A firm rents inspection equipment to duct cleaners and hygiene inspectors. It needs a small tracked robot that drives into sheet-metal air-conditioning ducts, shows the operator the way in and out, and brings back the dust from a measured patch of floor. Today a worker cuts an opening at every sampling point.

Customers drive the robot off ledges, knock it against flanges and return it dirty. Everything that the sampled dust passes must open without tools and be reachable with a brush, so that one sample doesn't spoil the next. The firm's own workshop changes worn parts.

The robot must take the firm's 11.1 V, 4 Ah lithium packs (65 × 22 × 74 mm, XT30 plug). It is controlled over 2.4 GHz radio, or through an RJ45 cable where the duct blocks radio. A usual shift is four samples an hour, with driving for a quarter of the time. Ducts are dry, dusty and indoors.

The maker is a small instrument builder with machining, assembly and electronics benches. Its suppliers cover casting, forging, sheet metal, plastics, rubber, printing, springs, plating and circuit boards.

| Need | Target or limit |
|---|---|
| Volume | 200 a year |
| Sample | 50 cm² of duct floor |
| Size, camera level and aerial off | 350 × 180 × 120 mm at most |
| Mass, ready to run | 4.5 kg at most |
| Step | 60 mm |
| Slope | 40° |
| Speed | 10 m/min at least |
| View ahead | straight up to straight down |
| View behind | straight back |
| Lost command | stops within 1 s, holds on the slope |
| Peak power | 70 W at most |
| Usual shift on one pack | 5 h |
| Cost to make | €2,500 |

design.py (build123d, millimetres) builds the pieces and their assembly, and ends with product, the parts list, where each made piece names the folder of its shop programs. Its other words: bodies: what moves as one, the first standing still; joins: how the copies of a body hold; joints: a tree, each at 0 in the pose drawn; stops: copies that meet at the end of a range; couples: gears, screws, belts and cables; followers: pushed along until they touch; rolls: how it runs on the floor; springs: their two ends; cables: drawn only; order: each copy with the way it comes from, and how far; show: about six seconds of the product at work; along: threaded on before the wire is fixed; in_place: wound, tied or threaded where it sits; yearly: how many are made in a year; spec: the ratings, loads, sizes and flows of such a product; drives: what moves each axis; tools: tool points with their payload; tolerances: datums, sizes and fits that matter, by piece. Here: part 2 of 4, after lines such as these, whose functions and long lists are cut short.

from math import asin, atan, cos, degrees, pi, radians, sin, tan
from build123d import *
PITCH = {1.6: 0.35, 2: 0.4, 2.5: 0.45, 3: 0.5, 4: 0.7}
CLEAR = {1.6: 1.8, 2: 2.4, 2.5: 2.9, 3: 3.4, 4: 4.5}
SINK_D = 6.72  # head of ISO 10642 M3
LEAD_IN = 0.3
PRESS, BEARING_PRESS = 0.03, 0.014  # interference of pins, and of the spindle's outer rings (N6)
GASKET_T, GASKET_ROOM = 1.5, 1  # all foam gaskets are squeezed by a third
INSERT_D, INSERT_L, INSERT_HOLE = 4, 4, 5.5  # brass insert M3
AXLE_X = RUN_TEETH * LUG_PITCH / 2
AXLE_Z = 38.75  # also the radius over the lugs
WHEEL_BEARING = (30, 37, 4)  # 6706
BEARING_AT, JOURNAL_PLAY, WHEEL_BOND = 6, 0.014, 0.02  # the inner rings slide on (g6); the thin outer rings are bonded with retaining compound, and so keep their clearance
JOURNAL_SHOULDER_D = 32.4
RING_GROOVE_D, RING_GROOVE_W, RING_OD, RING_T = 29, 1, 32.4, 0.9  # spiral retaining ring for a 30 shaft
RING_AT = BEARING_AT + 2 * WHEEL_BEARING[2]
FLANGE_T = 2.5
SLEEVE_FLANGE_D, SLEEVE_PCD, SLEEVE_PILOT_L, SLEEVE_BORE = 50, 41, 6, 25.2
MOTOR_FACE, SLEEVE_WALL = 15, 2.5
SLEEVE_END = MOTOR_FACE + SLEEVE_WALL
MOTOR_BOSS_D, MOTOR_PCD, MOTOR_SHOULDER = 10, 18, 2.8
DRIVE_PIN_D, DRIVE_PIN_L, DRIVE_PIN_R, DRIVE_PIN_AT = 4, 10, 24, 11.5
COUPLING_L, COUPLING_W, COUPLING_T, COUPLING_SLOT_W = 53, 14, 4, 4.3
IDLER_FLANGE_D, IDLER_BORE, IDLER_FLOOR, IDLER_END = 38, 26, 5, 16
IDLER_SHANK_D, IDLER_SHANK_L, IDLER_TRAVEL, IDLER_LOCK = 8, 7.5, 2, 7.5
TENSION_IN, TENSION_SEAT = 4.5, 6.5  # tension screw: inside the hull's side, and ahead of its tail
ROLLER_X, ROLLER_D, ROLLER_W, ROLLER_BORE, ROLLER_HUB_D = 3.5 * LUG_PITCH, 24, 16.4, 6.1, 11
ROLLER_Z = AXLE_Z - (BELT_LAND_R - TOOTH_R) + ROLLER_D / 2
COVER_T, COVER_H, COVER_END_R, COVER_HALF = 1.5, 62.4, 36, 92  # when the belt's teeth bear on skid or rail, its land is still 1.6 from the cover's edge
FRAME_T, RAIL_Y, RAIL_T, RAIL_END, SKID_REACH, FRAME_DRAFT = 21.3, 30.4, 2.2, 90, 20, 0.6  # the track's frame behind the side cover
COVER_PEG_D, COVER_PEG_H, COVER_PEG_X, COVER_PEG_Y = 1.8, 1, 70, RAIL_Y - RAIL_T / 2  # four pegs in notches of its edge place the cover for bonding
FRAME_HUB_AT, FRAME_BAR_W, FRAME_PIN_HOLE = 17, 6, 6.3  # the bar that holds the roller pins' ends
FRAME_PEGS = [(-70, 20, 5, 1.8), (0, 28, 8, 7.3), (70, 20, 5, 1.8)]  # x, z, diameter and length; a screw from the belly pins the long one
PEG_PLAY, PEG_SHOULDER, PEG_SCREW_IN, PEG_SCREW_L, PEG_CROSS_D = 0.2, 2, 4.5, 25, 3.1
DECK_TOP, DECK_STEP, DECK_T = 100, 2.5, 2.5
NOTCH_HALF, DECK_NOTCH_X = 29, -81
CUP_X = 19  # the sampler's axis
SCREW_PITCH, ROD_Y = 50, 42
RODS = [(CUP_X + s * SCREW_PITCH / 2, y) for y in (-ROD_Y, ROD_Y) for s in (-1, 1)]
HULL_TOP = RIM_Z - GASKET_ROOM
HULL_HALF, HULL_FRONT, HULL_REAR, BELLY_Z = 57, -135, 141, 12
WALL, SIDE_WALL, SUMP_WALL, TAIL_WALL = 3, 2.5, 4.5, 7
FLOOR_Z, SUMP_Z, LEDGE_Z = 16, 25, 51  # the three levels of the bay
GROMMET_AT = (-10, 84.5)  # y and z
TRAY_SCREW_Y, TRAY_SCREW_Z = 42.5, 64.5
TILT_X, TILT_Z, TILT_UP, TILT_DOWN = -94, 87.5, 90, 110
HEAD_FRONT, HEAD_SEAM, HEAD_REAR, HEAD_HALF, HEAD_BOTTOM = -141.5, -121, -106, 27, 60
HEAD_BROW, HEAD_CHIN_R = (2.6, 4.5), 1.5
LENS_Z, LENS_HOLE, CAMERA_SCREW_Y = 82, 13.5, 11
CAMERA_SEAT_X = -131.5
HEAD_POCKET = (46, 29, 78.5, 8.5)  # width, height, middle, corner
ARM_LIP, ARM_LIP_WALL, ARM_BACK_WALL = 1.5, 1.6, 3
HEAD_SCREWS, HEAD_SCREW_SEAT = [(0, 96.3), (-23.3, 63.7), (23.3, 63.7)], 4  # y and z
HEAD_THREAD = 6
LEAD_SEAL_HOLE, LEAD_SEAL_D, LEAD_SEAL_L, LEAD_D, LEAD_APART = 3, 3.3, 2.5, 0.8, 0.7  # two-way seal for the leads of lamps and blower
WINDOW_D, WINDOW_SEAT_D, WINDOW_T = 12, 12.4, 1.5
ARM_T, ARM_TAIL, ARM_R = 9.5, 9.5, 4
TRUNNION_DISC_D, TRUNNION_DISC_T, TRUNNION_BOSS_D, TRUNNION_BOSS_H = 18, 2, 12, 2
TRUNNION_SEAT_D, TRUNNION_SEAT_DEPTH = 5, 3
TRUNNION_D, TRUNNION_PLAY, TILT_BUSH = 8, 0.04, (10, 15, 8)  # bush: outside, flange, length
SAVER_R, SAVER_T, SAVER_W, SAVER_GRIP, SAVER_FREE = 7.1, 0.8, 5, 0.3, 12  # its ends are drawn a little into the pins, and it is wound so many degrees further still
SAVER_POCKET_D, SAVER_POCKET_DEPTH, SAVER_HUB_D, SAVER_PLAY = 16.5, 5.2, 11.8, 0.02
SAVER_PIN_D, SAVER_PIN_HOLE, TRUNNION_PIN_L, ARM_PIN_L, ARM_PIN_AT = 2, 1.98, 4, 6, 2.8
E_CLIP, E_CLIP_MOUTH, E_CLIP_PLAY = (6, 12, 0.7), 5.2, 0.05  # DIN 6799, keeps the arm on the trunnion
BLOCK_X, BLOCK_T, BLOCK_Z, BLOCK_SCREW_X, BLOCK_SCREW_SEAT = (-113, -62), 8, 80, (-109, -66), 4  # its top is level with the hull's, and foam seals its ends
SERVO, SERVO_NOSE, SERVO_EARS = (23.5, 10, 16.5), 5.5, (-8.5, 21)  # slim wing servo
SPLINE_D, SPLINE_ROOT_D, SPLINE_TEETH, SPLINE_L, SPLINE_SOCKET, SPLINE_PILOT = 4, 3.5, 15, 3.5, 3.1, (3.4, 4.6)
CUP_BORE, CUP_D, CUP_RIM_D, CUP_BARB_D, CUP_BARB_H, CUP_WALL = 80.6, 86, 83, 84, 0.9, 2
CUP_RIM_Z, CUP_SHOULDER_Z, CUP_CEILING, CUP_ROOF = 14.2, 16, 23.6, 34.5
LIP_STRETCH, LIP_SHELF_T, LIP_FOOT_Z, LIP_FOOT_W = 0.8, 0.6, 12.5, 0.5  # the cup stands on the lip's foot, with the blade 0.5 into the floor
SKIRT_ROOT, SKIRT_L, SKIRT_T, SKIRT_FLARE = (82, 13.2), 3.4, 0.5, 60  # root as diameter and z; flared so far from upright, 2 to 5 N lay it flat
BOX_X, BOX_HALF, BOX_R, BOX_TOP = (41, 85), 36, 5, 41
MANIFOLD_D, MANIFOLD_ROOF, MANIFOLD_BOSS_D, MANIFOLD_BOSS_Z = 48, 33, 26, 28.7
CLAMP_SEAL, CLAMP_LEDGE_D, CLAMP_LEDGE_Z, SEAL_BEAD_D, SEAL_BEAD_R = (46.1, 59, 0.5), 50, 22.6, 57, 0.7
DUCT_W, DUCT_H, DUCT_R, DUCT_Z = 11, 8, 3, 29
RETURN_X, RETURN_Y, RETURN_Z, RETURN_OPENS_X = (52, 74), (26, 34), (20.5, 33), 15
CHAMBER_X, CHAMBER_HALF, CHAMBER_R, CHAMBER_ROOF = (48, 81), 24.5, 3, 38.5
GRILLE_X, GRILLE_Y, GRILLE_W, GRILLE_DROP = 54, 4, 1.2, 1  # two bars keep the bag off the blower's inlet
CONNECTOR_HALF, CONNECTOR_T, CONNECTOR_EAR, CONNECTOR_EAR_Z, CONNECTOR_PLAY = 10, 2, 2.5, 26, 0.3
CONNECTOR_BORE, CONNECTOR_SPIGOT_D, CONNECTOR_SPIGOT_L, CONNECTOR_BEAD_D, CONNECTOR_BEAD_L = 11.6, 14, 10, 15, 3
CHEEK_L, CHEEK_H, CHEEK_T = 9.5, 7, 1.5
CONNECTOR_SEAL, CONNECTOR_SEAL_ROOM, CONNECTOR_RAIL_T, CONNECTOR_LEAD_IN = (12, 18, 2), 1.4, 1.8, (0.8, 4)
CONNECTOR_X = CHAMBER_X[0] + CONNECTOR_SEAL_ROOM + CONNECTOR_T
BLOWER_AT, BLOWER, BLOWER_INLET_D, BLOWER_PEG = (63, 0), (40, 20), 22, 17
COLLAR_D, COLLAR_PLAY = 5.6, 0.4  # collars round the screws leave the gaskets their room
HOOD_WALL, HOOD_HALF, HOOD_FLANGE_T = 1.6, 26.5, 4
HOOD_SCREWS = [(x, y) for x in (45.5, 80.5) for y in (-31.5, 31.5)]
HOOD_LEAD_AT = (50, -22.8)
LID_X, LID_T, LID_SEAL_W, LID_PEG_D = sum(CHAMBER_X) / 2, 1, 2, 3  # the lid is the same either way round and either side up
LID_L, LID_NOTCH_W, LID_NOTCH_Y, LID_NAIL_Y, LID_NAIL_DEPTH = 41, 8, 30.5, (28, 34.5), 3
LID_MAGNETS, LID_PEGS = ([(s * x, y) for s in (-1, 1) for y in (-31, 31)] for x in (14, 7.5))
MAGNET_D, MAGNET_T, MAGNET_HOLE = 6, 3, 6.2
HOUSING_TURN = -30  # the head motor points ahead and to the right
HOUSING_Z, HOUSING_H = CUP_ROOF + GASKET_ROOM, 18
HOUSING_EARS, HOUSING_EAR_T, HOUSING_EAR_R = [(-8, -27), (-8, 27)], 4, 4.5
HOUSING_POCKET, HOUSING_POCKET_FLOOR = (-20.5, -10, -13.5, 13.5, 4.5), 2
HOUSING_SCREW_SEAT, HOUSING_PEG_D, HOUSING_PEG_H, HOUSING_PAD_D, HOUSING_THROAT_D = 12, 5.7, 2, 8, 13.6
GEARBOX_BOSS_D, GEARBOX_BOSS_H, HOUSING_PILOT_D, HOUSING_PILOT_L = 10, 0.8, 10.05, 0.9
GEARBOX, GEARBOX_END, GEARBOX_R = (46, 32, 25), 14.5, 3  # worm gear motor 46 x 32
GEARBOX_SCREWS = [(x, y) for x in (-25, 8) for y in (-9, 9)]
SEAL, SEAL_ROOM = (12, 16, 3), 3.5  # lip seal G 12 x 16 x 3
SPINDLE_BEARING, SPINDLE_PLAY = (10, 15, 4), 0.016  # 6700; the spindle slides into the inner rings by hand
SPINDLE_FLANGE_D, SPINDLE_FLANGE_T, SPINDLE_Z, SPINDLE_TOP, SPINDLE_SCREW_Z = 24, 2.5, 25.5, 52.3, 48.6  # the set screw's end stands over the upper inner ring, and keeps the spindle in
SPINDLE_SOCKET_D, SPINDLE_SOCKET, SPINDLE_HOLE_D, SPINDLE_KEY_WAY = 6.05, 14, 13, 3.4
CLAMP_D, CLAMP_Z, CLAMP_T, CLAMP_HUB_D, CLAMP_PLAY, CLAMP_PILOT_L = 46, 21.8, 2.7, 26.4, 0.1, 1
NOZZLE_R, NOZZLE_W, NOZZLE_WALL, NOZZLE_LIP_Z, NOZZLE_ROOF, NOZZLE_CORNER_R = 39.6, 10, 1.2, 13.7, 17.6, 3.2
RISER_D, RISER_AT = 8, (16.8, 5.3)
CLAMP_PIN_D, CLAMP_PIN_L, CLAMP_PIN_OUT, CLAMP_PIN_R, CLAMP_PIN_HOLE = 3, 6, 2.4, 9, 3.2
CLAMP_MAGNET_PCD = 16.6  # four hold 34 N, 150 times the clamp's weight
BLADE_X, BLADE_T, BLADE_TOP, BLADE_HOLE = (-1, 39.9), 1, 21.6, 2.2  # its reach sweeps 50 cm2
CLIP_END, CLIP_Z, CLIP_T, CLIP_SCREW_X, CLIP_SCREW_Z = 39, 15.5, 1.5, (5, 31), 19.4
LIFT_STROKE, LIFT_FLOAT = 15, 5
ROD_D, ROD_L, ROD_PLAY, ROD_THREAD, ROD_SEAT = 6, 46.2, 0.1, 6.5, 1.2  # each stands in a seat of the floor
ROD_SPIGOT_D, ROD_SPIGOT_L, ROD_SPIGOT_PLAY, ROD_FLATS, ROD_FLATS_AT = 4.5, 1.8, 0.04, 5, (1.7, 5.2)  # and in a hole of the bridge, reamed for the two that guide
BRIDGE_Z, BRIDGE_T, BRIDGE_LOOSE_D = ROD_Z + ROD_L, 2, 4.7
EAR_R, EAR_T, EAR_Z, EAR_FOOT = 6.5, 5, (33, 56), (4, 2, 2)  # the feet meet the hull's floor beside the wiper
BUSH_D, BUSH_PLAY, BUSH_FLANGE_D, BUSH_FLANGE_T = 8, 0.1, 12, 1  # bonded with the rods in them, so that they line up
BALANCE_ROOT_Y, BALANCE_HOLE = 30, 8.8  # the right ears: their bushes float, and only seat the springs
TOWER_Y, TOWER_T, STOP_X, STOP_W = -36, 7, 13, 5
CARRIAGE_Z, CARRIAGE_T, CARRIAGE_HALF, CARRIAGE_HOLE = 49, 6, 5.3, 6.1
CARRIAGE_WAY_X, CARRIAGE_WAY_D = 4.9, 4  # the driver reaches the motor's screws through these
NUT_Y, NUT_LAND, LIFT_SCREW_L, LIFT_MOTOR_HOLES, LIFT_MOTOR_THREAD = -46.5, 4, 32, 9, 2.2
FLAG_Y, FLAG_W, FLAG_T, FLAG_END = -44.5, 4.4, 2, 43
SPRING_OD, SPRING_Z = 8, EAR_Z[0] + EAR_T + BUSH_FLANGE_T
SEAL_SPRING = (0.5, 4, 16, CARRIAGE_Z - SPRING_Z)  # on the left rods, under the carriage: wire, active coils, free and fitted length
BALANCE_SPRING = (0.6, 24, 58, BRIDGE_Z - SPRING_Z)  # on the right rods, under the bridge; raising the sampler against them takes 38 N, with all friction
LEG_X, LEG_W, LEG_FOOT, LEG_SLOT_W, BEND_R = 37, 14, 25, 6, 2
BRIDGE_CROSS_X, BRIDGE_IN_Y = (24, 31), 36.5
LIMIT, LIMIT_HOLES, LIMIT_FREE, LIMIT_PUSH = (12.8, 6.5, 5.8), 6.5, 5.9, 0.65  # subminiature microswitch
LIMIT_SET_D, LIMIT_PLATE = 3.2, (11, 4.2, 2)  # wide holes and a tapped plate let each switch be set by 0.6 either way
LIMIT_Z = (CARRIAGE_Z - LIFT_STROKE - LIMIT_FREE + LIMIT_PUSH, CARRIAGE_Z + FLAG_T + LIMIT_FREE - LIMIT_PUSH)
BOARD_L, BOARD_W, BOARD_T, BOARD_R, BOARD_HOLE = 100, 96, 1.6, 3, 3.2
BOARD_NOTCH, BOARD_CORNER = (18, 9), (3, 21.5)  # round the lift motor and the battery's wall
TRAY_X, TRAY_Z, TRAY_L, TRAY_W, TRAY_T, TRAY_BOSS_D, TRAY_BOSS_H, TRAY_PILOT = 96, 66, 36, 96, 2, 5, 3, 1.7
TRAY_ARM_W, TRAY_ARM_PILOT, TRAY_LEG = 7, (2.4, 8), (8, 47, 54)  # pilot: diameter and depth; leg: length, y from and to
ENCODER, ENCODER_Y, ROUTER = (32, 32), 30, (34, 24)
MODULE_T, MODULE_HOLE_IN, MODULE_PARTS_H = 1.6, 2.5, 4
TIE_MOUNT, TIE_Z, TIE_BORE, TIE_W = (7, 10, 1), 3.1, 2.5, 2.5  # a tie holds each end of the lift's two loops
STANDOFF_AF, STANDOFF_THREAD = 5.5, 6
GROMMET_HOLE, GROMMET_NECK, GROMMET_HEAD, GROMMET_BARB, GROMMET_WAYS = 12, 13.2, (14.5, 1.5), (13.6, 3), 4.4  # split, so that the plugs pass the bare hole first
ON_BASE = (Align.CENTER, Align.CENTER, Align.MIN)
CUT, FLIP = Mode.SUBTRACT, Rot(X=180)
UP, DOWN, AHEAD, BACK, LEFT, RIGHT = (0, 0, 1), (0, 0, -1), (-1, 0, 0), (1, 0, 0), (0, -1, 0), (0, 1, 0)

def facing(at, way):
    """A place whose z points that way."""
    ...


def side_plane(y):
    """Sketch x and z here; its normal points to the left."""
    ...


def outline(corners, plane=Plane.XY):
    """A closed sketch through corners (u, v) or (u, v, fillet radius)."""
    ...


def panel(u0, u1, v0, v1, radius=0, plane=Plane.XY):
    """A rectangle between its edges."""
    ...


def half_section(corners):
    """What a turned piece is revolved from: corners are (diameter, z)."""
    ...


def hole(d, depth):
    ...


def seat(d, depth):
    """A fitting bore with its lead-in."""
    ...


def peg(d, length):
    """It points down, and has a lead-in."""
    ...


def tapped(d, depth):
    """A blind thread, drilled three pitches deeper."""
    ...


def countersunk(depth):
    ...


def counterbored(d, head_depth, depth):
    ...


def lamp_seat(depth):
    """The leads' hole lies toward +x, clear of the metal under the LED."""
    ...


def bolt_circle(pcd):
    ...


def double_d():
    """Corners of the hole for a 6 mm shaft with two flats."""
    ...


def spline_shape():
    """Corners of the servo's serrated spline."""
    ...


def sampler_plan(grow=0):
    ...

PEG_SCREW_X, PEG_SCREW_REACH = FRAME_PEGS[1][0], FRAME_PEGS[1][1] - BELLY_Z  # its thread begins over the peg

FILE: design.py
def journal_section(flange_d, end):
    """The outside that motor sleeve and idler axle share, from the flange's seat to the nose."""
    d, c = WHEEL_BEARING[0] - JOURNAL_PLAY, LEAD_IN
    return [(flange_d, 0), (flange_d, FLANGE_T), (JOURNAL_SHOULDER_D, FLANGE_T), (JOURNAL_SHOULDER_D, BEARING_AT), (d, BEARING_AT), (d, RING_AT), (RING_GROOVE_D, RING_AT),
            (RING_GROOVE_D, RING_AT + RING_GROOVE_W), (d, RING_AT + RING_GROOVE_W), (d, end - c), (d - 2 * c, end)]


def sleeve_section():
    d, c = WHEEL_BEARING[0] - 0.04, LEAD_IN
    return [(SLEEVE_BORE, -SLEEVE_PILOT_L), (d - 2 * c, -SLEEVE_PILOT_L), (d, c - SLEEVE_PILOT_L), (d, 0), *journal_section(SLEEVE_FLANGE_D, SLEEVE_END),
            (MOTOR_BOSS_D + 0.1, SLEEVE_END), (MOTOR_BOSS_D + 0.1, MOTOR_FACE), (SLEEVE_BORE, MOTOR_FACE)]


def make_motor_sleeve():
    with BuildPart() as sleeve:
        revolve(half_section(sleeve_section()), Axis.Z)
        with Locations(*[(x, y, FLANGE_T) for x, y in bolt_circle(SLEEVE_PCD)]):
            add(countersunk(FLANGE_T), mode=CUT)
        with Locations(*[(x, y, SLEEVE_END) for x, y in bolt_circle(MOTOR_PCD)]):
            add(countersunk(SLEEVE_WALL), mode=CUT)
    return sleeve.part


def idler_section():
    d, c = IDLER_SHANK_D, LEAD_IN
    return [(0, -IDLER_SHANK_L), (d - 2 * c, -IDLER_SHANK_L), (d, c - IDLER_SHANK_L), (d, 0), *journal_section(IDLER_FLANGE_D, IDLER_END), (IDLER_BORE, IDLER_END), (IDLER_BORE, IDLER_FLOOR), (0, IDLER_FLOOR)]


def lock_slot(side):
    r = CLEAR[4] / 2
    return panel(-IDLER_TRAVEL - r, IDLER_TRAVEL + r, side * IDLER_LOCK - r, side * IDLER_LOCK + r, r)


def make_idler_axle():
    with BuildPart() as axle:
        revolve(half_section(idler_section()), Axis.Z)
        for side in (-1, 1):
            extrude(lock_slot(side), IDLER_FLOOR, mode=CUT)
        with Locations(facing((0, 0, -TENSION_IN), BACK)):
            Hole(3 / 2)
    return axle.part


def coupling_plan():
    with BuildSketch() as plan:
        Circle(COUPLING_L / 2)
        Rectangle(COUPLING_L, COUPLING_W, mode=Mode.INTERSECT)
        with PolarLocations(DRIVE_PIN_R + 3, 2):
            SlotCenterToCenter(7, COUPLING_SLOT_W, mode=CUT)
    return plan.sketch


def make_coupling():
    with BuildPart() as coupling:
        extrude(coupling_plan(), COUPLING_T, dir=UP)
        extrude(outline(double_d()), COUPLING_T, dir=UP, mode=CUT)
    return coupling.part


def roller_section():
    d, b, w, c = ROLLER_D, ROLLER_BORE, ROLLER_W, 0.5
    return [(b, 0), (ROLLER_HUB_D, 0), (ROLLER_HUB_D, 3), (d - 2 * c, 3), (d, 3 + c), (d, w - c), (d - 2 * c, w), (b, w)]


def make_roller():
    with BuildPart() as roller:
        revolve(half_section(roller_section()), Axis.Z)
    return roller.part


def cover_plan():
    with BuildSketch() as plan:
        Rectangle(2 * COVER_HALF, COVER_H)
        with GridLocations(2 * AXLE_X, 0, 2, 1):
            Circle(COVER_END_R, mode=CUT)
        with GridLocations(2 * COVER_PEG_X, COVER_H, 2, 2):
            SlotCenterToCenter(COVER_H - 2 * COVER_PEG_Y, COVER_PEG_D + PEG_PLAY, rotation=90, mode=CUT)
    return plan.sketch


def make_side_cover():
    with BuildPart() as cover:
        extrude(cover_plan(), COVER_T)
    return cover.part


def frame_ribs():
    """The rail under the belt's upper run, and three skids over its lower run, each braced to a peg."""
    y = RAIL_Y - RAIL_T / 2
    ribs = [((-RAIL_END, y), (RAIL_END, y))]
    for x, z, _, _ in FRAME_PEGS:
        boss, front, rear = (x, z - AXLE_Z), (max(x - SKID_REACH, -RAIL_END), -y), (min(x + SKID_REACH, RAIL_END), -y)
        ribs += [(front, rear), (front, boss), (rear, boss), (boss, (x, y))]
    return ribs


def drafted(d, length, lead_in=0):
    """A boss, peg or core that hangs from z = 0, where it has that diameter; a negative length makes it stand."""
    tip, c = d - 2 * abs(length) * tan(radians(FRAME_DRAFT)), lead_in
    end = [(tip, c - length), (tip - 2 * c, -length)] if c else [(tip, -length)]
    return Solid.revolve(half_section([(0, 0), (d, 0), *end, (0, -length)]).face(), 360, Axis.Z)


def make_frame_moulding():
    """It stands on the hull's side at z = 0, and its ribs thin toward it."""
    y, reach, cover, hub_l = ROLLER_Z - AXLE_Z, FRAME_PEGS[-1][0], Plane.XY.offset(FRAME_T), FRAME_T - FRAME_HUB_AT
    with BuildPart() as frame:
        for a, b in frame_ribs():
            with BuildSketch(cover):
                SlotCenterPoint((Vector(a) + Vector(b)) / 2, b, RAIL_T)
            extrude(amount=-FRAME_T, taper=FRAME_DRAFT)
        extrude(panel(-reach, reach, y - FRAME_BAR_W / 2, y + FRAME_BAR_W / 2, plane=cover), -RAIL_T)
        for x in (-ROLLER_X, ROLLER_X):
            add(Pos(x, y, FRAME_T) * drafted(ROLLER_HUB_D, hub_l))
            with Locations(facing((x, y, FRAME_HUB_AT), DOWN)):
                add(drafted(FRAME_PIN_HOLE, hub_l).fuse(seat(FRAME_PIN_HOLE, LEAD_IN)), mode=CUT)
        for x, z, d, length in FRAME_PEGS:
            boss, at = d + 2 * PEG_SHOULDER, Pos(x, z - AXLE_Z)
            add(at * Pos(Z=FRAME_T) * drafted(boss, FRAME_T))
            add(at * Pos(Z=FRAME_T) * drafted(boss - 2 * RAIL_T, FRAME_T - RAIL_T), mode=CUT)
            add(at * drafted(d - PEG_PLAY, length, LEAD_IN))
            if length > RAIL_T:
                add(at * Pos(Z=-length) * drafted(d - 2 * RAIL_T, -length), mode=CUT)
        with Locations(cover), GridLocations(2 * COVER_PEG_X, 2 * COVER_PEG_Y, 2, 2):
            add(drafted(COVER_PEG_D, -COVER_PEG_H))
    return frame.part


def make_track_frame():
    with BuildPart() as frame:
        add(make_frame_moulding())
        with Locations(facing((PEG_SCREW_X, RAIL_Y, -PEG_SCREW_IN), RIGHT)):
            add(hole(PEG_CROSS_D, 2 * RAIL_Y), mode=CUT)
    return frame.part


# ---------------------------------------------------------------- camera
def head_pocket(x, inset=0):
    w, h, z, r = HEAD_POCKET
    return panel(inset - w / 2, w / 2 - inset, z - h / 2 + inset, z + h / 2 - inset, r - inset, Plane.YZ.offset(x))


def head_profile():
    run, drop = HEAD_BROW
    return outline([(HEAD_SEAM, DECK_TOP), (HEAD_FRONT + run, DECK_TOP), (HEAD_FRONT, DECK_TOP - drop), (HEAD_FRONT, HEAD_BOTTOM, HEAD_CHIN_R), (HEAD_SEAM, HEAD_BOTTOM)], side_plane(0))


def head_outline(x):
    return panel(-HEAD_HALF, HEAD_HALF, HEAD_BOTTOM, DECK_TOP, plane=Plane.YZ.offset(x))


def make_camera_head():
    with BuildPart() as head:
        extrude(head_profile(), HEAD_HALF, both=True)
        extrude(head_pocket(HEAD_SEAM), CAMERA_SEAT_X - HEAD_SEAM, mode=CUT)
        with Locations(facing((HEAD_FRONT, 0, LENS_Z), AHEAD)):
            add(hole(LENS_HOLE, CAMERA_SEAT_X - HEAD_FRONT), mode=CUT)
        with Locations(*FRONT_LAMP_AT):
            add(lamp_seat(CAMERA_SEAT_X - HEAD_FRONT), mode=CUT)
        with Locations(*[facing((CAMERA_SEAT_X, y, LENS_Z), BACK) for y in (-CAMERA_SCREW_Y, CAMERA_SCREW_Y)]):
            add(tapped(2, HEAD_THREAD), mode=CUT)
        with Locations(*[facing((HEAD_SEAM, y, z), BACK) for y, z in HEAD_SCREWS]):
            add(tapped(2.5, HEAD_THREAD), mode=CUT)
    return head.part


def arm_profile():
    foot, tail = 2 * TILT_Z - DECK_TOP, TILT_X + ARM_TAIL
    return outline([(HEAD_REAR, DECK_TOP), (tail, DECK_TOP, ARM_R), (tail, foot, ARM_R), (HEAD_REAR, foot)], side_plane(HEAD_HALF))


def make_camera_arm():
    with BuildPart() as arm:
        extrude(head_outline(HEAD_SEAM), HEAD_REAR - HEAD_SEAM)
        extrude(head_pocket(HEAD_SEAM, 0.1), -ARM_LIP)  # pilots the head
        extrude(head_pocket(HEAD_REAR - ARM_BACK_WALL, ARM_LIP_WALL), HEAD_FRONT - HEAD_REAR, mode=CUT)
        extrude(arm_profile(), ARM_T, dir=LEFT)
        with Locations(facing((TILT_X, HEAD_HALF - ARM_T, TILT_Z), LEFT)):
            add(hole(SAVER_POCKET_D, SAVER_POCKET_DEPTH).fuse(Pos(Z=-SAVER_POCKET_DEPTH) * seat(TRUNNION_D, ARM_T)), mode=CUT)
        with Locations(facing((TILT_X - SAVER_R, HEAD_HALF, TILT_Z), RIGHT)):
            add(hole(SAVER_PIN_HOLE, ARM_T), mode=CUT)
        with Locations(facing((HEAD_REAR, *GROMMET_AT), BACK)):
            add(hole(GROMMET_HOLE, ARM_BACK_WALL), mode=CUT)
        with Locations(*[facing((HEAD_REAR, y, z), BACK) for y, z in HEAD_SCREWS]):
            add(counterbored(2.5, HEAD_SCREW_SEAT, HEAD_REAR - HEAD_SEAM), mode=CUT)
    return arm.part


TRUNNION_L = NOTCH_HALF + BLOCK_T - 0.4 - (HEAD_HALF - ARM_T)
TRUNNION_FACE = -TRUNNION_DISC_T - TRUNNION_BOSS_H
E_CLIP_AT = ARM_T + E_CLIP_PLAY


def trunnion_section():
    d, land, c, t, floor = TRUNNION_D - TRUNNION_PLAY, TRUNNION_D - SAVER_PLAY, LEAD_IN, TRUNNION_DISC_T, TRUNNION_FACE + TRUNNION_SEAT_DEPTH
    hub_l, groove_end, pilot_d, pilot_z = SAVER_W, E_CLIP_AT + E_CLIP[2] + E_CLIP_PLAY, SPLINE_PILOT[0], TRUNNION_L - SPLINE_PILOT[1]
    return [(CLEAR[2], floor), (TRUNNION_SEAT_D, floor), (TRUNNION_SEAT_D, TRUNNION_FACE), (TRUNNION_BOSS_D - 3, TRUNNION_FACE), (TRUNNION_BOSS_D, -t), (TRUNNION_DISC_D - 1.2, -t), (TRUNNION_DISC_D, 0.6 - t),
            (TRUNNION_DISC_D, 0), (SAVER_HUB_D, 0), (SAVER_HUB_D, hub_l - c), (SAVER_HUB_D - 2 * c, hub_l), (land, hub_l), (land, E_CLIP_AT), (E_CLIP[0], E_CLIP_AT), (E_CLIP[0], groove_end), (d, groove_end),
            (d, TRUNNION_L - c), (d - 2 * c, TRUNNION_L), (pilot_d, TRUNNION_L), (pilot_d, pilot_z), (CLEAR[2], pilot_z)]


def make_trunnion():
    with BuildPart() as trunnion:
        revolve(half_section(trunnion_section()), Axis.Z)
        extrude(Pos(Z=TRUNNION_L) * outline(spline_shape()), SPLINE_SOCKET, dir=DOWN, mode=CUT)
        with Locations((-SAVER_R, 0)):
            add(hole(SAVER_PIN_HOLE, TRUNNION_DISC_T), mode=CUT)
    return trunnion.part


SAVER_ARC = 2 * (180 - degrees(asin((SAVER_PIN_D - SAVER_GRIP) / 2 / SAVER_R)))


def make_saver_spring():
    """Its gap lies toward -x."""
    with BuildPart() as spring:
        revolve(panel(SAVER_R - SAVER_T / 2, SAVER_R + SAVER_T / 2, -SAVER_W / 2, SAVER_W / 2, plane=Plane.XZ.rotated((0, 0, -SAVER_ARC / 2))), Axis.Z, SAVER_ARC)
    return spring.part


def block_profile():
    return panel(*BLOCK_X, BLOCK_Z, HULL_TOP, plane=side_plane(NOTCH_HALF))


def make_tilt_block():
    with BuildPart() as block:
        extrude(block_profile(), BLOCK_T, dir=RIGHT)
        with Locations(facing((TILT_X, NOTCH_HALF, TILT_Z), LEFT)):
            add(seat(TILT_BUSH[0], BLOCK_T), mode=CUT)
        with Locations(*[facing((TILT_X + x, NOTCH_HALF, TILT_Z), LEFT) for x in SERVO_EARS]):
            add(hole(2, BLOCK_T), mode=CUT)
        with Locations(*[(x, NOTCH_HALF + BLOCK_T / 2, HULL_TOP) for x in BLOCK_SCREW_X]):
            add(counterbored(3, BLOCK_SCREW_SEAT, HULL_TOP - BLOCK_Z), mode=CUT)
    return block.part


def make_block_seal():
    with BuildPart() as seal:
        Box(BLOCK_T, HULL_TOP - BLOCK_Z, GASKET_T, align=ON_BASE)
    return seal.part


def make_lamp_window():
    with BuildPart() as window:
        Cylinder(WINDOW_D / 2, WINDOW_T, align=ON_BASE)
    return window.part


# ---------------------------------------------------------------- sampler
def box_plan():
    return panel(*BOX_X, -BOX_HALF, BOX_HALF, BOX_R)

def chamber_plan(grow=0):
    return panel(CHAMBER_X[0] - grow, CHAMBER_X[1] + grow, -CHAMBER_HALF - grow, CHAMBER_HALF + grow, CHAMBER_R + grow)


def return_mouth():
    return panel(*RETURN_X, *RETURN_Y, DUCT_R)


def trough_plan():
    """What is left hollow over the cup's ceiling, between ducts, tower, ears and the housing's seat."""
    with BuildSketch() as plan:
        add(sampler_plan(-CUP_WALL))
        Circle(MANIFOLD_D / 2 + CUP_WALL, mode=CUT)
        add(Rot(Z=HOUSING_TURN) * housing_foot(), mode=CUT)
        add(panel(BOX_X[0], BOX_X[1], -BOX_HALF, BOX_HALF), mode=CUT)
        add(panel(0, BOX_X[0], -DUCT_W / 2 - CUP_WALL, CUP_D / 2), mode=CUT)
        add(panel(-CUP_D / 2, CUP_D / 2, -CUP_D / 2, TOWER_Y + TOWER_T), mode=CUT)
        add(panel(-CUP_D / 2, CUP_D / 2, BALANCE_ROOT_Y, CUP_D / 2), mode=CUT)
    return plan.sketch


def make_sampler_body():
    rod, (ear_z, top_ear_z), (run, rise) = SCREW_PITCH / 2, EAR_Z, CONNECTOR_LEAD_IN
    rail_in, rail_out = CONNECTOR_HALF + CONNECTOR_PLAY, CONNECTOR_HALF + CONNECTOR_EAR + CONNECTOR_PLAY
    with BuildPart() as body:
        extrude(Pos(Z=CUP_SHOULDER_Z) * sampler_plan(), CUP_ROOF - CUP_SHOULDER_Z)
        extrude(Pos(Z=CUP_CEILING + CUP_WALL) * trough_plan(), CUP_ROOF, dir=UP, mode=CUT)
        extrude(Pos(Z=CUP_ROOF) * box_plan(), BOX_TOP - CUP_ROOF)
        with Locations((0, 0, CUP_SHOULDER_Z)):
            add(hole(CUP_RIM_D, CUP_SHOULDER_Z - CUP_RIM_Z))
        with Locations((0, 0, CUP_RIM_Z)):
            Cone(CUP_RIM_D / 2, CUP_BARB_D / 2, CUP_BARB_H, align=ON_BASE)
        # the tower with four ears for the lift's rods, two feet, and two posts that the carriage stops on
        extrude(panel(-rod - EAR_R, rod + EAR_R, TOWER_Y, TOWER_Y + TOWER_T, plane=Plane.XY.offset(ear_z)), top_ear_z + EAR_T - ear_z)
        for z in EAR_Z:
            with BuildSketch(Plane.XY.offset(z)):
                with Locations((-rod, -ROD_Y), (rod, -ROD_Y)):
                    Circle(EAR_R)
                    Rectangle(2 * EAR_R, ROD_Y + TOWER_Y, align=(Align.CENTER, Align.MIN))
            extrude(amount=EAR_T)
        with Locations(*[facing((x, -ROD_Y, z), way) for x in (-rod, rod) for z, way in ((ear_z + EAR_T, UP), (top_ear_z, DOWN))]):
            add(seat(BUSH_D + BUSH_PLAY, EAR_T), mode=CUT)
        with Locations(*[(x, -ROD_Y - BUSH_D / 2 - BUSH_PLAY, ear_z) for x in (-rod, rod)]):
            Box(*EAR_FOOT, align=(Align.CENTER, Align.MAX, Align.MAX))
        with Locations((-STOP_X, TOWER_Y, ear_z), (STOP_X, TOWER_Y, ear_z)):
            Box(STOP_W, STOP_W, CARRIAGE_Z - LIFT_FLOAT - ear_z, align=(Align.CENTER, Align.MAX, Align.MIN))
        # two ears for the springs on the right rods
        with BuildSketch(Plane.XY.offset(ear_z)):
            with Locations((-rod, ROD_Y), (rod, ROD_Y)):
                Circle(EAR_R)
                Rectangle(2 * EAR_R, ROD_Y - BALANCE_ROOT_Y, align=(Align.CENTER, Align.MAX))
                Circle(BALANCE_HOLE / 2, mode=CUT)
        extrude(amount=EAR_T)
        # cup, manifold, duct, bag chamber, blower's inlet and return
        revolve(half_section([(0, 0), (CUP_BORE, 0), (CUP_BORE, CUP_CEILING), (MANIFOLD_D, CUP_CEILING), (MANIFOLD_D, MANIFOLD_ROOF, DUCT_R), (MANIFOLD_BOSS_D, MANIFOLD_ROOF, DUCT_R),
                              (MANIFOLD_BOSS_D, MANIFOLD_BOSS_Z), (0, MANIFOLD_BOSS_Z)]), Axis.Z, mode=CUT)
        with Locations((0, 0, CUP_CEILING)):
            Torus(SEAL_BEAD_D / 2, SEAL_BEAD_R)
        extrude(panel(-DUCT_W / 2, DUCT_W / 2, DUCT_Z - DUCT_H / 2, DUCT_Z + DUCT_H / 2, DUCT_R, Plane.YZ.offset(CHAMBER_X[0])), (MANIFOLD_D + MANIFOLD_BOSS_D) / 4 - CHAMBER_X[0], mode=CUT)
        extrude(chamber_plan(), CHAMBER_ROOF, mode=CUT)
        with Locations((*BLOWER_AT, BOX_TOP)):
            add(hole(BLOWER_INLET_D, BOX_TOP - CHAMBER_ROOF), mode=CUT)
        extrude(panel(*RETURN_Y, *RETURN_Z, DUCT_R, Plane.YZ.offset(RETURN_OPENS_X)), RETURN_X[0] + DUCT_R - RETURN_OPENS_X, mode=CUT)
        extrude(Pos(Z=RETURN_Z[0]) * return_mouth(), BOX_TOP, mode=CUT)
        extrude(Pos(Z=RETURN_Z[0]) * mirror(return_mouth(), Plane.XZ, Mode.PRIVATE), BOX_TOP, dir=UP, mode=CUT)  # to save weight; the gasket closes it
        for s in (-1, 1):
            extrude(panel(GRILLE_X, CHAMBER_X[1], CHAMBER_ROOF - GRILLE_DROP, BOX_TOP, plane=side_plane(s * GRILLE_Y)), GRILLE_W / 2, both=True)
            # the connector's rail: a wall, and a lip with a lead-in
            extrude(panel(CHAMBER_X[0], CONNECTOR_X + CONNECTOR_RAIL_T, CONNECTOR_EAR_Z, CHAMBER_ROOF, plane=side_plane(s * rail_out)), CONNECTOR_RAIL_T, dir=(0, s, 0))
            extrude(outline([(CONNECTOR_X, CHAMBER_ROOF), (CONNECTOR_X, CONNECTOR_EAR_Z + rise), (CONNECTOR_X + run, CONNECTOR_EAR_Z), (CONNECTOR_X + CONNECTOR_RAIL_T, CONNECTOR_EAR_Z),
                             (CONNECTOR_X + CONNECTOR_RAIL_T, CHAMBER_ROOF)], side_plane(s * rail_in)), rail_out - rail_in, dir=(0, s, 0))
            extrude(panel(LID_X - LID_NOTCH_W / 2, LID_X + LID_NOTCH_W / 2, *sorted(s * y for y in LID_NAIL_Y), 2), CUP_SHOULDER_Z + LID_NAIL_DEPTH, mode=CUT)
        # seats of the lid and the blower's cover
        extrude(chamber_plan(LID_SEAL_W + 0.2), CUP_SHOULDER_Z + GASKET_ROOM, mode=CUT)
        with Locations(*[facing((LID_X + x, y, CUP_SHOULDER_Z), DOWN) for x, y in LID_MAGNETS]):
            add(hole(MAGNET_HOLE, MAGNET_T), mode=CUT)
        with Locations(*[(LID_X + x, y, CUP_SHOULDER_Z) for x, y in LID_PEGS]):
            add(peg(LID_PEG_D, LID_T))
        with Locations(*[(x, y, BOX_TOP + GASKET_ROOM) for x, y in HOOD_SCREWS]):
            add(hole(COLLAR_D, GASKET_ROOM))
            add(hole(INSERT_D + 0.1, INSERT_HOLE), mode=CUT)
        # seat of the spindle housing
        with Locations(Location((0, 0, HOUSING_Z), HOUSING_TURN)):
            add(hole(SPINDLE_HOLE_D, HOUSING_Z - MANIFOLD_BOSS_Z), mode=CUT)
            with Locations(*HOUSING_EARS):
                add(hole(COLLAR_D, GASKET_ROOM))
                add(hole(INSERT_D + 0.1, INSERT_HOLE), mode=CUT)
            with Locations(*GEARBOX_SCREWS[:2]):
                add(hole(HOUSING_PAD_D, GASKET_ROOM))
                Cylinder(HOUSING_PEG_D / 2, HOUSING_PEG_H, align=ON_BASE)
    return body.part


def lip_section():
    """As moulded: a foot, a thin skirt that flares outward, and a collar that hooks behind the rim's barb."""
    outside, neck, groove, hook, shelf = CUP_D - LIP_STRETCH, CUP_RIM_D - LIP_STRETCH, CUP_BARB_D - LIP_STRETCH, CUP_RIM_Z + CUP_BARB_H, CUP_RIM_Z - LIP_SHELF_T
    (root_d, root_z), out, down = SKIRT_ROOT, sin(radians(SKIRT_FLARE)), cos(radians(SKIRT_FLARE))
    tip = (root_d + 2 * SKIRT_L * out, root_z - SKIRT_L * down)
    edge = (tip[0] + 2 * SKIRT_T * down, tip[1] + SKIRT_T * out)
    return [(CUP_BORE, LIP_FOOT_Z), (CUP_BORE + 2 * LIP_FOOT_W, LIP_FOOT_Z), SKIRT_ROOT, tip, edge, (edge[0] - 2 * (shelf - edge[1]) * out / down, shelf), (outside, shelf),
            (outside, CUP_SHOULDER_Z), (neck, CUP_SHOULDER_Z), (neck, hook), (groove, hook), (groove, CUP_RIM_Z), (CUP_BORE, CUP_RIM_Z)]


def make_cup_lip():
    with BuildPart() as lip:
        revolve(half_section(lip_section()), Axis.Z)
    return lip.part


def make_washer(bore, outside, thickness):
    with BuildPart() as washer:
        Cylinder(outside / 2, thickness, align=ON_BASE)
        Hole(bore / 2)
    return washer.part


def make_clamp_seal():
    return make_washer(*CLAMP_SEAL)


def make_connector_seal():
    return make_washer(*CONNECTOR_SEAL)


def blower_pegs():
    return [(BLOWER_AT[0] + s * BLOWER_PEG, BLOWER_AT[1] - BLOWER_PEG) for s in (-1, 1)]


def hood_plan(inset=0):
    """Round the blower, and on over the return's mouth."""
    with BuildSketch() as plan:
        add(panel(BOX_X[0] + inset, BOX_X[1] - inset, inset - HOOD_HALF, HOOD_HALF - inset, BOX_R - inset))
        add(panel(RETURN_X[0] - CUP_WALL + inset, RETURN_X[1] + CUP_WALL - inset, 0, BOX_HALF - inset, BOX_R - inset))
    return plan.sketch


def make_blower_cover():
    height = BLOWER[1] + HOOD_WALL
    with BuildPart() as cover:
        extrude(box_plan(), HOOD_FLANGE_T)
        extrude(hood_plan(), height)
        extrude(hood_plan(HOOD_WALL), BLOWER[1], mode=CUT)
        with Locations(*[(x, y, BLOWER[1]) for x, y in blower_pegs()]):
            add(peg(2.6, 4))
        with Locations(*HOOD_SCREWS):
            Hole(CLEAR[3] / 2)
        with Locations((*HOOD_LEAD_AT, height)):
            add(hole(LEAD_SEAL_HOLE, HOOD_WALL), mode=CUT)
    return cover.part


def make_blower_gasket():
    with BuildPart() as gasket:
        with BuildSketch():
            add(box_plan())
            add(return_mouth(), mode=CUT)
            with Locations(BLOWER_AT):
                Circle(BLOWER_INLET_D / 2, mode=CUT)
            with Locations(*HOOD_SCREWS):
                Circle((COLLAR_D + COLLAR_PLAY) / 2, mode=CUT)
        extrude(amount=GASKET_T)
    return gasket.part


def make_bag_lid():
    """A fingernail goes into the notch at either end."""
    with BuildPart() as lid:
        with BuildSketch():
            RectangleRounded(LID_L, 2 * BOX_HALF, BOX_R)
            with GridLocations(0, 2 * BOX_HALF, 1, 2):
                RectangleRounded(LID_NOTCH_W, 2 * (BOX_HALF - LID_NOTCH_Y), 2, mode=CUT)
            with Locations(*LID_PEGS):
                Circle(LID_PEG_D / 2 + 0.2, mode=CUT)
        extrude(amount=LID_T)
    return lid.part


def make_lid_seal():
    with BuildPart() as seal:
        extrude(chamber_plan(LID_SEAL_W), GASKET_T)
        extrude(chamber_plan(), GASKET_T, mode=CUT)
    return seal.part


def make_bag_connector():
    """The spigot stands on z = 0, and y is up."""
    foot, top, ear = CUP_SHOULDER_Z + CONNECTOR_PLAY - DUCT_Z, CHAMBER_ROOF - DUCT_Z, CONNECTOR_EAR_Z - DUCT_Z
    d, end, bead = CONNECTOR_SPIGOT_D, CONNECTOR_SPIGOT_L, CONNECTOR_SPIGOT_L - CONNECTOR_BEAD_L
    right = [(CONNECTOR_HALF, foot), (CONNECTOR_HALF, ear), (CONNECTOR_HALF + CONNECTOR_EAR, ear), (CONNECTOR_HALF + CONNECTOR_EAR, top, 1.5)]
    with BuildPart() as connector:
        extrude(outline(right + [(-x, *rest) for x, *rest in reversed(right)]), CONNECTOR_T, dir=DOWN)
        revolve(half_section([(0, 0), (d, 0), (d, bead), (CONNECTOR_BEAD_D, bead + 0.5), (d - 0.4, end), (0, end)]), Axis.Z)
        for s in (-1, 1):
            extrude(panel(*sorted((s * (CONNECTOR_HALF - CHEEK_T), s * CONNECTOR_HALF)), foot, foot + CHEEK_H), CHEEK_L)
        with Locations(*[(s * CONNECTOR_HALF, foot + 1, -CONNECTOR_T) for s in (-1, 1)]):  # a ridge for the fingertips
            Cylinder(0.8, CONNECTOR_T + CHEEK_L, align=ON_BASE)
        Hole(CONNECTOR_BORE / 2)
    return connector.part


def housing_plan():
    return panel(GEARBOX_END - GEARBOX[0], GEARBOX_END, -GEARBOX[1] / 2, GEARBOX[1] / 2, GEARBOX_R)


def housing_foot():
    front, side, (x, y), r = GEARBOX_END - GEARBOX[0], GEARBOX[1] / 2, HOUSING_EARS[1], HOUSING_EAR_R
    right = [(front, side, GEARBOX_R), (x - r - 0.5, side, 4.4), (x - r - 0.5, y + r, r), (x + r + 0.5, y + r, r), (x + r + 0.5, side, 4.4), (GEARBOX_END, side, GEARBOX_R)]
    return outline(right + [(x, -y, r) for x, y, r in reversed(right)])


def make_spindle_housing():
    height, (_, seat_d, width) = HOUSING_H, SPINDLE_BEARING
    with BuildPart() as housing:
        extrude(housing_plan(), height)
        extrude(housing_foot(), HOUSING_EAR_T, dir=UP)
        extrude(Pos(Z=HOUSING_POCKET_FLOOR) * panel(*HOUSING_POCKET), height, mode=CUT)
        with Locations(facing((0, 0, 0), DOWN)):
            add(seat(SEAL[1], SEAL_ROOM).fuse(hole(seat_d - BEARING_PRESS, SEAL_ROOM + 2 * width), hole(HOUSING_THROAT_D, height - HOUSING_PILOT_L), hole(HOUSING_PILOT_D, height)), mode=CUT)
        with Locations(*[facing((x, y, 0), DOWN) for x, y in GEARBOX_SCREWS]):
            add(counterbored(3, HOUSING_SCREW_SEAT, height), mode=CUT)
        with Locations(*HOUSING_EARS):
            Hole(CLEAR[3] / 2)
        with Locations(facing((GEARBOX_END, 0, SPINDLE_SCREW_Z - HOUSING_Z), BACK)):  # the key reaches the spindle's set screw here
            add(hole(SPINDLE_KEY_WAY, GEARBOX_END), mode=CUT)
    return housing.part


def make_housing_gasket():
    with BuildPart() as gasket:
        extrude(housing_foot(), GASKET_T, dir=UP)
        Hole(SEAL[1] / 2)
        with Locations(*HOUSING_EARS):
            Hole((COLLAR_D + COLLAR_PLAY) / 2)
        with Locations(*GEARBOX_SCREWS[:2]):
            Hole((HOUSING_PAD_D + COLLAR_PLAY) / 2)
    return gasket.part


def spindle_section():
    d, c, top, shoulder, t = SPINDLE_BEARING[0] - SPINDLE_PLAY, LEAD_IN, SPINDLE_TOP - SPINDLE_Z, HOUSING_Z + SEAL_ROOM - SPINDLE_Z, SPINDLE_FLANGE_T
    return [(0, 0), (SPINDLE_FLANGE_D - 2 * c, 0), (SPINDLE_FLANGE_D, c), (SPINDLE_FLANGE_D, t), (SEAL[0], t), (SEAL[0], shoulder - c), (SEAL[0] - 2 * c, shoulder), (d, shoulder), (d, top - c), (d - 2 * c, top),
            (SPINDLE_SOCKET_D + 2 * c, top), (SPINDLE_SOCKET_D, top - c), (SPINDLE_SOCKET_D, top - SPINDLE_SOCKET), (0, top - SPINDLE_SOCKET)]


def make_spindle():
    with BuildPart() as spindle:
        revolve(half_section(spindle_section()), Axis.Z)
        with Locations(facing((0, 0, SPINDLE_SCREW_Z - SPINDLE_Z), BACK)):
            Hole(3 / 2)
        with Locations((0, 0, SPINDLE_FLANGE_T)), PolarLocations(CLAMP_PIN_R, 2):
            add(hole(CLAMP_PIN_HOLE, SPINDLE_FLANGE_T), mode=CUT)
    return spindle.part


CLAMP_TOP = SPINDLE_Z + CLAMP_PILOT_L


def nozzle_plan():
    with BuildSketch() as plan:
        add(panel(BLADE_X[0] - NOZZLE_WALL, CUP_D, BLADE_T / 2, BLADE_T / 2 + NOZZLE_W))
        Circle(NOZZLE_R, mode=Mode.INTERSECT)
    return plan.sketch


def nozzle_channel():
    """The blade is its back wall, and the cup its outer end."""
    front = BLADE_T / 2 + NOZZLE_W - NOZZLE_WALL
    return panel(BLADE_X[0], CUP_D / 2 + NOZZLE_CORNER_R, -NOZZLE_CORNER_R, front, NOZZLE_CORNER_R)


def make_rotary_clamp():
    c, top = 0.5, CLAMP_Z + CLAMP_T
    with BuildPart() as clamp:
        revolve(half_section([(0, CLAMP_Z), (CLAMP_LEDGE_D, CLAMP_Z), (CLAMP_LEDGE_D, CLAMP_LEDGE_Z), (CLAMP_D, CLAMP_LEDGE_Z), (CLAMP_D, top - c), (CLAMP_D - 2 * c, top),
                              (CLAMP_HUB_D, top), (CLAMP_HUB_D, CLAMP_TOP), (0, CLAMP_TOP)]), Axis.Z)
        extrude(Pos(Z=NOZZLE_LIP_Z) * nozzle_plan(), CLAMP_Z - NOZZLE_LIP_Z)
        extrude(nozzle_channel(), NOZZLE_ROOF, mode=CUT)
        with Locations((*RISER_AT, top)):
            add(hole(RISER_D, top - NOZZLE_ROOF), mode=CUT)
        with Locations((0, 0, CLAMP_TOP)):
            add(seat(SPINDLE_FLANGE_D + CLAMP_PLAY, CLAMP_PILOT_L), mode=CUT)
        with Locations(*[(x, y, SPINDLE_Z) for x, y in bolt_circle(CLAMP_MAGNET_PCD)]):
            add(hole(MAGNET_HOLE, MAGNET_T), mode=CUT)
        with Locations((-CLAMP_PIN_R, 0, SPINDLE_Z)):
            add(seat(CLAMP_PIN_D - PRESS, SPINDLE_Z - CLAMP_Z), mode=CUT)
        with Locations(*[facing((x, BLADE_T / 2, CLIP_SCREW_Z), LEFT) for x in CLIP_SCREW_X]):
            add(hole(2, NOZZLE_W), mode=CUT)
    return clamp.part


def make_blade():
    """A rubber strip that leans over on the floor, so that it bears along its whole length. Lies flat; y = 0 is the line of its screws."""
    with BuildPart() as blade:
        extrude(panel(*BLADE_X, BELLY_Z - CLIP_SCREW_Z, BLADE_TOP - CLIP_SCREW_Z), BLADE_T)
        with Locations(*[(x, 0) for x in CLIP_SCREW_X]):
            Hole(BLADE_HOLE / 2)
    return blade.part


def make_scraper_clip():
    with BuildPart() as clip:
        extrude(panel(BLADE_X[0], CLIP_END, CLIP_Z - CLIP_SCREW_Z, BLADE_TOP - CLIP_SCREW_Z, 1), CLIP_T)
        with Locations(*[(x, 0) for x in CLIP_SCREW_X]):
            Hole(CLEAR[2] / 2)
    return clip.part


# ---------------------------------------------------------------- lift
def rod_section():
    d, spigot, c, top = ROD_D - ROD_PLAY, ROD_SPIGOT_D - ROD_SPIGOT_PLAY, LEAD_IN, ROD_L + ROD_SPIGOT_L
    return [(0, 0), (d - 2 * c, 0), (d, c), (d, ROD_L), (spigot, ROD_L), (spigot, top - c), (spigot - 2 * c, top), (0, top)]


def make_guide_rod():
    with BuildPart() as rod:
        revolve(half_section(rod_section()), Axis.Z)
        with Locations(facing((0, 0, 0), DOWN), (0, 0, ROD_L + ROD_SPIGOT_L)):
            add(tapped(3, ROD_THREAD), mode=CUT)
        for s in (-1, 1):  # flats for a spanner
            extrude(panel(-ROD_D, ROD_D, *ROD_FLATS_AT, plane=side_plane(s * ROD_FLATS / 2)), ROD_D, dir=(0, s, 0), mode=CUT)
    return rod.part


def carriage_plan():
    end, near, far = SCREW_PITCH / 2 + CARRIAGE_HALF, -ROD_Y - CARRIAGE_HALF, -ROD_Y + CARRIAGE_HALF
    nut = [(-12, near, 3.5), (-8, NUT_Y - NUT_LAND, 2), (8, NUT_Y - NUT_LAND, 2), (12, near, 3.5)]
    flag = [(end - 0.5, FLAG_Y - FLAG_W / 2, 3.5), (FLAG_END, FLAG_Y - FLAG_W / 2, 1), (FLAG_END, FLAG_Y + FLAG_W / 2, 1), (end, FLAG_Y + FLAG_W / 2, 2.2)]
    return outline([(-end, far, 4), (-end, near, 4), *nut, (end - 3, near, 2), *flag, (end, far, 2)])


def make_carriage():
    with BuildPart() as carriage:
        extrude(carriage_plan(), CARRIAGE_T, dir=UP)
        with Locations((SCREW_PITCH / 2 + CARRIAGE_HALF, FLAG_Y, FLAG_T)):  # the flag that works the limit switches
            Box(FLAG_END, 3 * FLAG_W, CARRIAGE_T, align=(Align.MIN, Align.CENTER, Align.MIN), mode=CUT)
        with Locations((-SCREW_PITCH / 2, -ROD_Y), (SCREW_PITCH / 2, -ROD_Y)):
            Hole(CARRIAGE_HOLE / 2)
        with Locations((0, NUT_Y)):
            Hole(4 / 2)
            with GridLocations(2 * CARRIAGE_WAY_X, 0, 2, 1):
                Hole(CARRIAGE_WAY_D / 2)
    return carriage.part


def bridge_corners(leg_end):
    """The bridge from above, with its leg laid flat as far as leg_end."""
    front, outer = -SCREW_PITCH / 2 - 5.5, ROD_Y + 5.5
    near, far, (cross_in, cross_out) = FLAG_Y - LEG_W / 2, FLAG_Y + LEG_W / 2, BRIDGE_CROSS_X
    return [(front, -BRIDGE_IN_Y, 4), (front, -outer, 4), (-12, -outer, 2), (-8, near, 2), (leg_end, near), (leg_end, far), (cross_out - 2, far), (cross_out - 2, far + 2), (cross_out, far + 4), (cross_out, outer, 4),
            (front, outer, 4), (front, BRIDGE_IN_Y, 4), (cross_in, BRIDGE_IN_Y, 4), (cross_in, -BRIDGE_IN_Y, 4)]


def bridge_holes():
    """Diameter, x and y of the holes in its top."""
    return [(ROD_SPIGOT_D if y < 0 else BRIDGE_LOOSE_D, x - CUP_X, y) for x, y in RODS] + [(CLEAR[4], 0, NUT_Y)] + [(CLEAR[1.6], s * LIFT_MOTOR_HOLES / 2, NUT_Y) for s in (-1, 1)]


LEG_SLOT_Z = (CARRIAGE_Z - LIFT_STROKE - 1.5, CARRIAGE_Z + FLAG_T + 1.5)


def make_bridge():
    """Its underside lies on z = 0."""
    t, bend_x = BRIDGE_T, LEG_X - BRIDGE_T - BEND_R
    with BuildPart() as bridge:
        extrude(outline(bridge_corners(bend_x)), t, dir=UP)
        extrude(outline([(bend_x - 1, t), (LEG_X, t, BEND_R + t), (LEG_X, LEG_FOOT - BRIDGE_Z), (LEG_X - t, LEG_FOOT - BRIDGE_Z), (LEG_X - t, 0, BEND_R), (bend_x - 1, 0)], side_plane(FLAG_Y)), LEG_W / 2, both=True)
        for d, x, y in bridge_holes():
            with Locations((x, y)):
                Hole(d / 2)
        extrude(panel(FLAG_Y - LEG_SLOT_W / 2, FLAG_Y + LEG_SLOT_W / 2, LEG_SLOT_Z[0] - BRIDGE_Z, LEG_SLOT_Z[1] - BRIDGE_Z, 1, Plane.YZ.offset(LEG_X)), -t, mode=CUT)
        with Locations(*[facing((LEG_X, FLAG_Y + s * LIMIT_HOLES / 2, z - BRIDGE_Z), BACK) for s in (-1, 1) for z in LIMIT_Z]):
            add(hole(LIMIT_SET_D, t), mode=CUT)
    return bridge.part


def switch_plate_plan():
    length, width, _ = LIMIT_PLATE
    return panel(-length / 2, length / 2, -width / 2, width / 2, 1)


def make_switch_plate():
    with BuildPart() as plate:
        extrude(switch_plate_plan(), LIMIT_PLATE[2])
        with GridLocations(LIMIT_HOLES, 0, 2, 1):
            Hole(2 / 2)
    return plate.part


def make_seal_spring():
    wire, _, _, fitted = SEAL_SPRING
    return make_washer(SPRING_OD - 2 * wire, SPRING_OD, fitted)


def make_balance_spring():
    wire, _, _, fitted = BALANCE_SPRING
    return make_washer(SPRING_OD - 2 * wire, SPRING_OD, fitted)


# ---------------------------------------------------------------- electrics
def board_plan():
    x, y, (w, h), (u, v) = BOARD_L / 2, BOARD_W / 2, BOARD_NOTCH, BOARD_CORNER
    return outline([(-x, v - y, 1), (u - x, v - y, 1.5), (u - x, -y, BOARD_R), (-w / 2, -y), (-w / 2, h - y, 1.5), (w / 2, h - y, 1.5), (w / 2, -y), (x, -y, BOARD_R), (x, y, BOARD_R), (-x, y, BOARD_R)])


def make_controller_board():
    with BuildPart() as board:
        extrude(board_plan(), BOARD_T, dir=UP)
        with Locations(*[(x - CUP_X, y) for x, y in RODS]):
            Hole(BOARD_HOLE / 2)
    return board.part


def module_holes(size, y=0):
    """Two diagonal holes take screws, the other two take pegs."""
    u, v = size[0] / 2 - MODULE_HOLE_IN, size[1] / 2 - MODULE_HOLE_IN
    return [(-u, y - v), (u, y + v)], [(-u, y + v), (u, y - v)]


MODULES = [(ENCODER, -ENCODER_Y), (ROUTER, 0), (ENCODER, ENCODER_Y)]


def make_module_tray():
    """Two legs stand on the idlers' pads, and two arms are screwed to the tail panel."""
    top, tail, screw_z, (leg_l, *leg_y) = TRAY_T + TRAY_BOSS_H, HULL_REAR - WALL - TRAY_X, TRAY_SCREW_Z - TRAY_Z, TRAY_LEG
    with BuildPart() as tray:
        with BuildSketch():
            Rectangle(TRAY_L, TRAY_W)
            with Locations(*[(0, y) for _, y in MODULES]):
                RectangleRounded(20, 14, 4, mode=CUT)
        extrude(amount=TRAY_T)
        for s in (-1, 1):
            extrude(panel(TRAY_L / 2 - leg_l, TRAY_L / 2, *sorted(s * y for y in leg_y), plane=Plane.XY.offset(TRAY_T)), LEDGE_Z - TRAY_Z - TRAY_T)
            extrude(panel(TRAY_L / 2 - leg_l, tail, screw_z - TRAY_ARM_W / 2, TRAY_T, plane=side_plane(s * TRAY_SCREW_Y)), TRAY_ARM_W / 2, both=True)
            with Locations(facing((tail, s * TRAY_SCREW_Y, screw_z), BACK)):
                add(hole(*TRAY_ARM_PILOT), mode=CUT)
        for size, y in MODULES:
            screws, pegs = module_holes(size, y)
            with Locations(*screws, *pegs):
                Cylinder(TRAY_BOSS_D / 2, top, align=ON_BASE)
            with Locations(*pegs):
                Cylinder(1, top + MODULE_T, align=ON_BASE)
            with Locations(*screws):
                Hole(TRAY_PILOT / 2)
    return tray.part


# ---------------------------------------------------------------- bought parts, to their catalogue sizes
def hexagon(across_flats, z=0):
    with BuildSketch(Plane.XY.offset(z)) as sketch:
        RegularPolygon(across_flats / 2, 6, major_radius=False)
    return sketch.sketch


def make_ring(bore, outside, length, edge=0):
    """Bearing rings, seals, inserts, magnets and pins."""
    rim = [(outside - 2 * edge, 0), (outside, edge), (outside, length - edge), (outside - 2 * edge, length)] if edge else [(outside, 0), (outside, length)]
    with BuildPart() as ring:
        revolve(half_section([(bore, 0), *rim, (bore, length)]), Axis.Z)
    return ring.part


def make_bearing_rings(bore, outside, width):
    split = bore + 0.34 * (outside - bore)
    with BuildPart() as inner:
        revolve(half_section([(bore, 0.2), (bore + 0.4, 0), (split, 0), (split, width), (bore + 0.4, width), (bore, width - 0.2)]), Axis.Z)
    return inner.part, make_ring(split + 0.1, outside, width, 0.2)


def shank(d, length):
    tip = 0.6 * PITCH[d]
    return [(0, -length), (d - 2 * tip, -length), (d, tip - length)]


def make_cap_screw(d, length):
    head, key = {1.6: (3, 1.5), 2: (3.8, 1.5), 2.5: (4.5, 2), 3: (5.5, 2.5), 4: (7, 3)}[d]
    with BuildPart() as screw:
        revolve(half_section([*shank(d, length), (d, 0), (head, 0), (head, 0.9 * d), (head - 0.2 * d, d), (0, d)]), Axis.Z)
        extrude(hexagon(key, d), -0.55 * d, mode=CUT)
    return screw.part


def make_countersunk_screw(length):
    with BuildPart() as screw:
        revolve(half_section([*shank(3, length), (3, (3 - SINK_D) / 2), (SINK_D, 0), (0, 0)]), Axis.Z)
        extrude(hexagon(2), -1.3, mode=CUT)
    return screw.part


def make_pan_screw(d, length, head, height):
    with BuildPart() as screw:
        revolve(half_section([(0, -length), (d - 0.6, -length), (d, 0.4 - length), (d, 0), (head, 0), (head, height, height / 2), (0, height)]), Axis.Z)
        with Locations((0, 0, height)), PolarLocations(0, 2, angular_range=180):
            Box(0.55 * head, 0.5, height, mode=CUT)
    return screw.part


def make_set_screw():
    with BuildPart() as screw:
        revolve(half_section([*shank(3, 3), (3, 0), (0, 0)]), Axis.Z)
        extrude(hexagon(1.5), -1.2, mode=CUT)
    return screw.part


def make_thumb_screw():
    with BuildPart() as screw:
        revolve(half_section([*shank(3, 10), (3, 0), (11.4, 0), (12, 0.3), (12, 2.2), (11.4, 2.5), (0, 2.5)]), Axis.Z)
    return screw.part


def make_standoff(length):
    with BuildPart() as standoff:
        Cylinder(0.59 * STANDOFF_AF, length, align=ON_BASE)
        chamfer(standoff.edges().filter_by(GeomType.CIRCLE), 0.08 * STANDOFF_AF)
        extrude(Rot(Z=30) * hexagon(STANDOFF_AF), length, mode=Mode.INTERSECT)
        with Locations((0, 0, length)):
            add(hole(3, STANDOFF_THREAD), mode=CUT)
        add(hole(3 - 1.3 * PITCH[3], 1.5 * PITCH[3]))  # undercut
        with Locations((0, 0, -1.5 * PITCH[3])):
            add(hole(3, STANDOFF_THREAD - 1.5 * PITCH[3]))
        chamfer(standoff.edges().group_by(Axis.Z)[0], 0.6 * PITCH[3])
    return standoff.part


def make_panel_nut(d, across_flats, height):
    with BuildPart() as nut:
        extrude(hexagon(across_flats), height)
        Hole(d / 2)
    return nut.part


def make_bush(bore, outside, flange, length, oversize=0):
    d, end = outside + oversize, BUSH_FLANGE_T - length
    with BuildPart() as bush:
        revolve(half_section([(bore, BUSH_FLANGE_T), (flange, BUSH_FLANGE_T), (flange, 0), (d, 0), (d, end + 0.5), (d - 0.6, end), (bore, end)]), Axis.Z)
    return bush.part


def make_e_clip():
    with BuildPart() as clip:
        add(make_ring(*E_CLIP))
        Box(E_CLIP[1], E_CLIP_MOUTH, E_CLIP[2], align=(Align.MIN, Align.CENTER, Align.MIN), mode=CUT)
    return clip.part


def make_tie_mount():
    """With its tie drawn tight; the wires run along y."""
    (width, length, thick), r = TIE_MOUNT, TIE_BORE / 2 + 1
    with BuildPart() as mount:
        extrude(panel(-width / 2, width / 2, -length / 2, length / 2, 1), thick)
        Box(2 * r, TIE_W, TIE_Z, align=ON_BASE)
        with Locations(facing((0, 0, TIE_Z), RIGHT)):
            Cylinder(r, TIE_W)
            Cylinder(TIE_BORE / 2, TIE_W, mode=CUT)
    return mount.part


def make_lead_seal():
    with BuildPart() as seal:
        Cylinder(LEAD_SEAL_D / 2, LEAD_SEAL_L, align=ON_BASE)
        with GridLocations(0, 2 * LEAD_APART, 1, 2):
            Hole(LEAD_D / 2)
    return seal.part
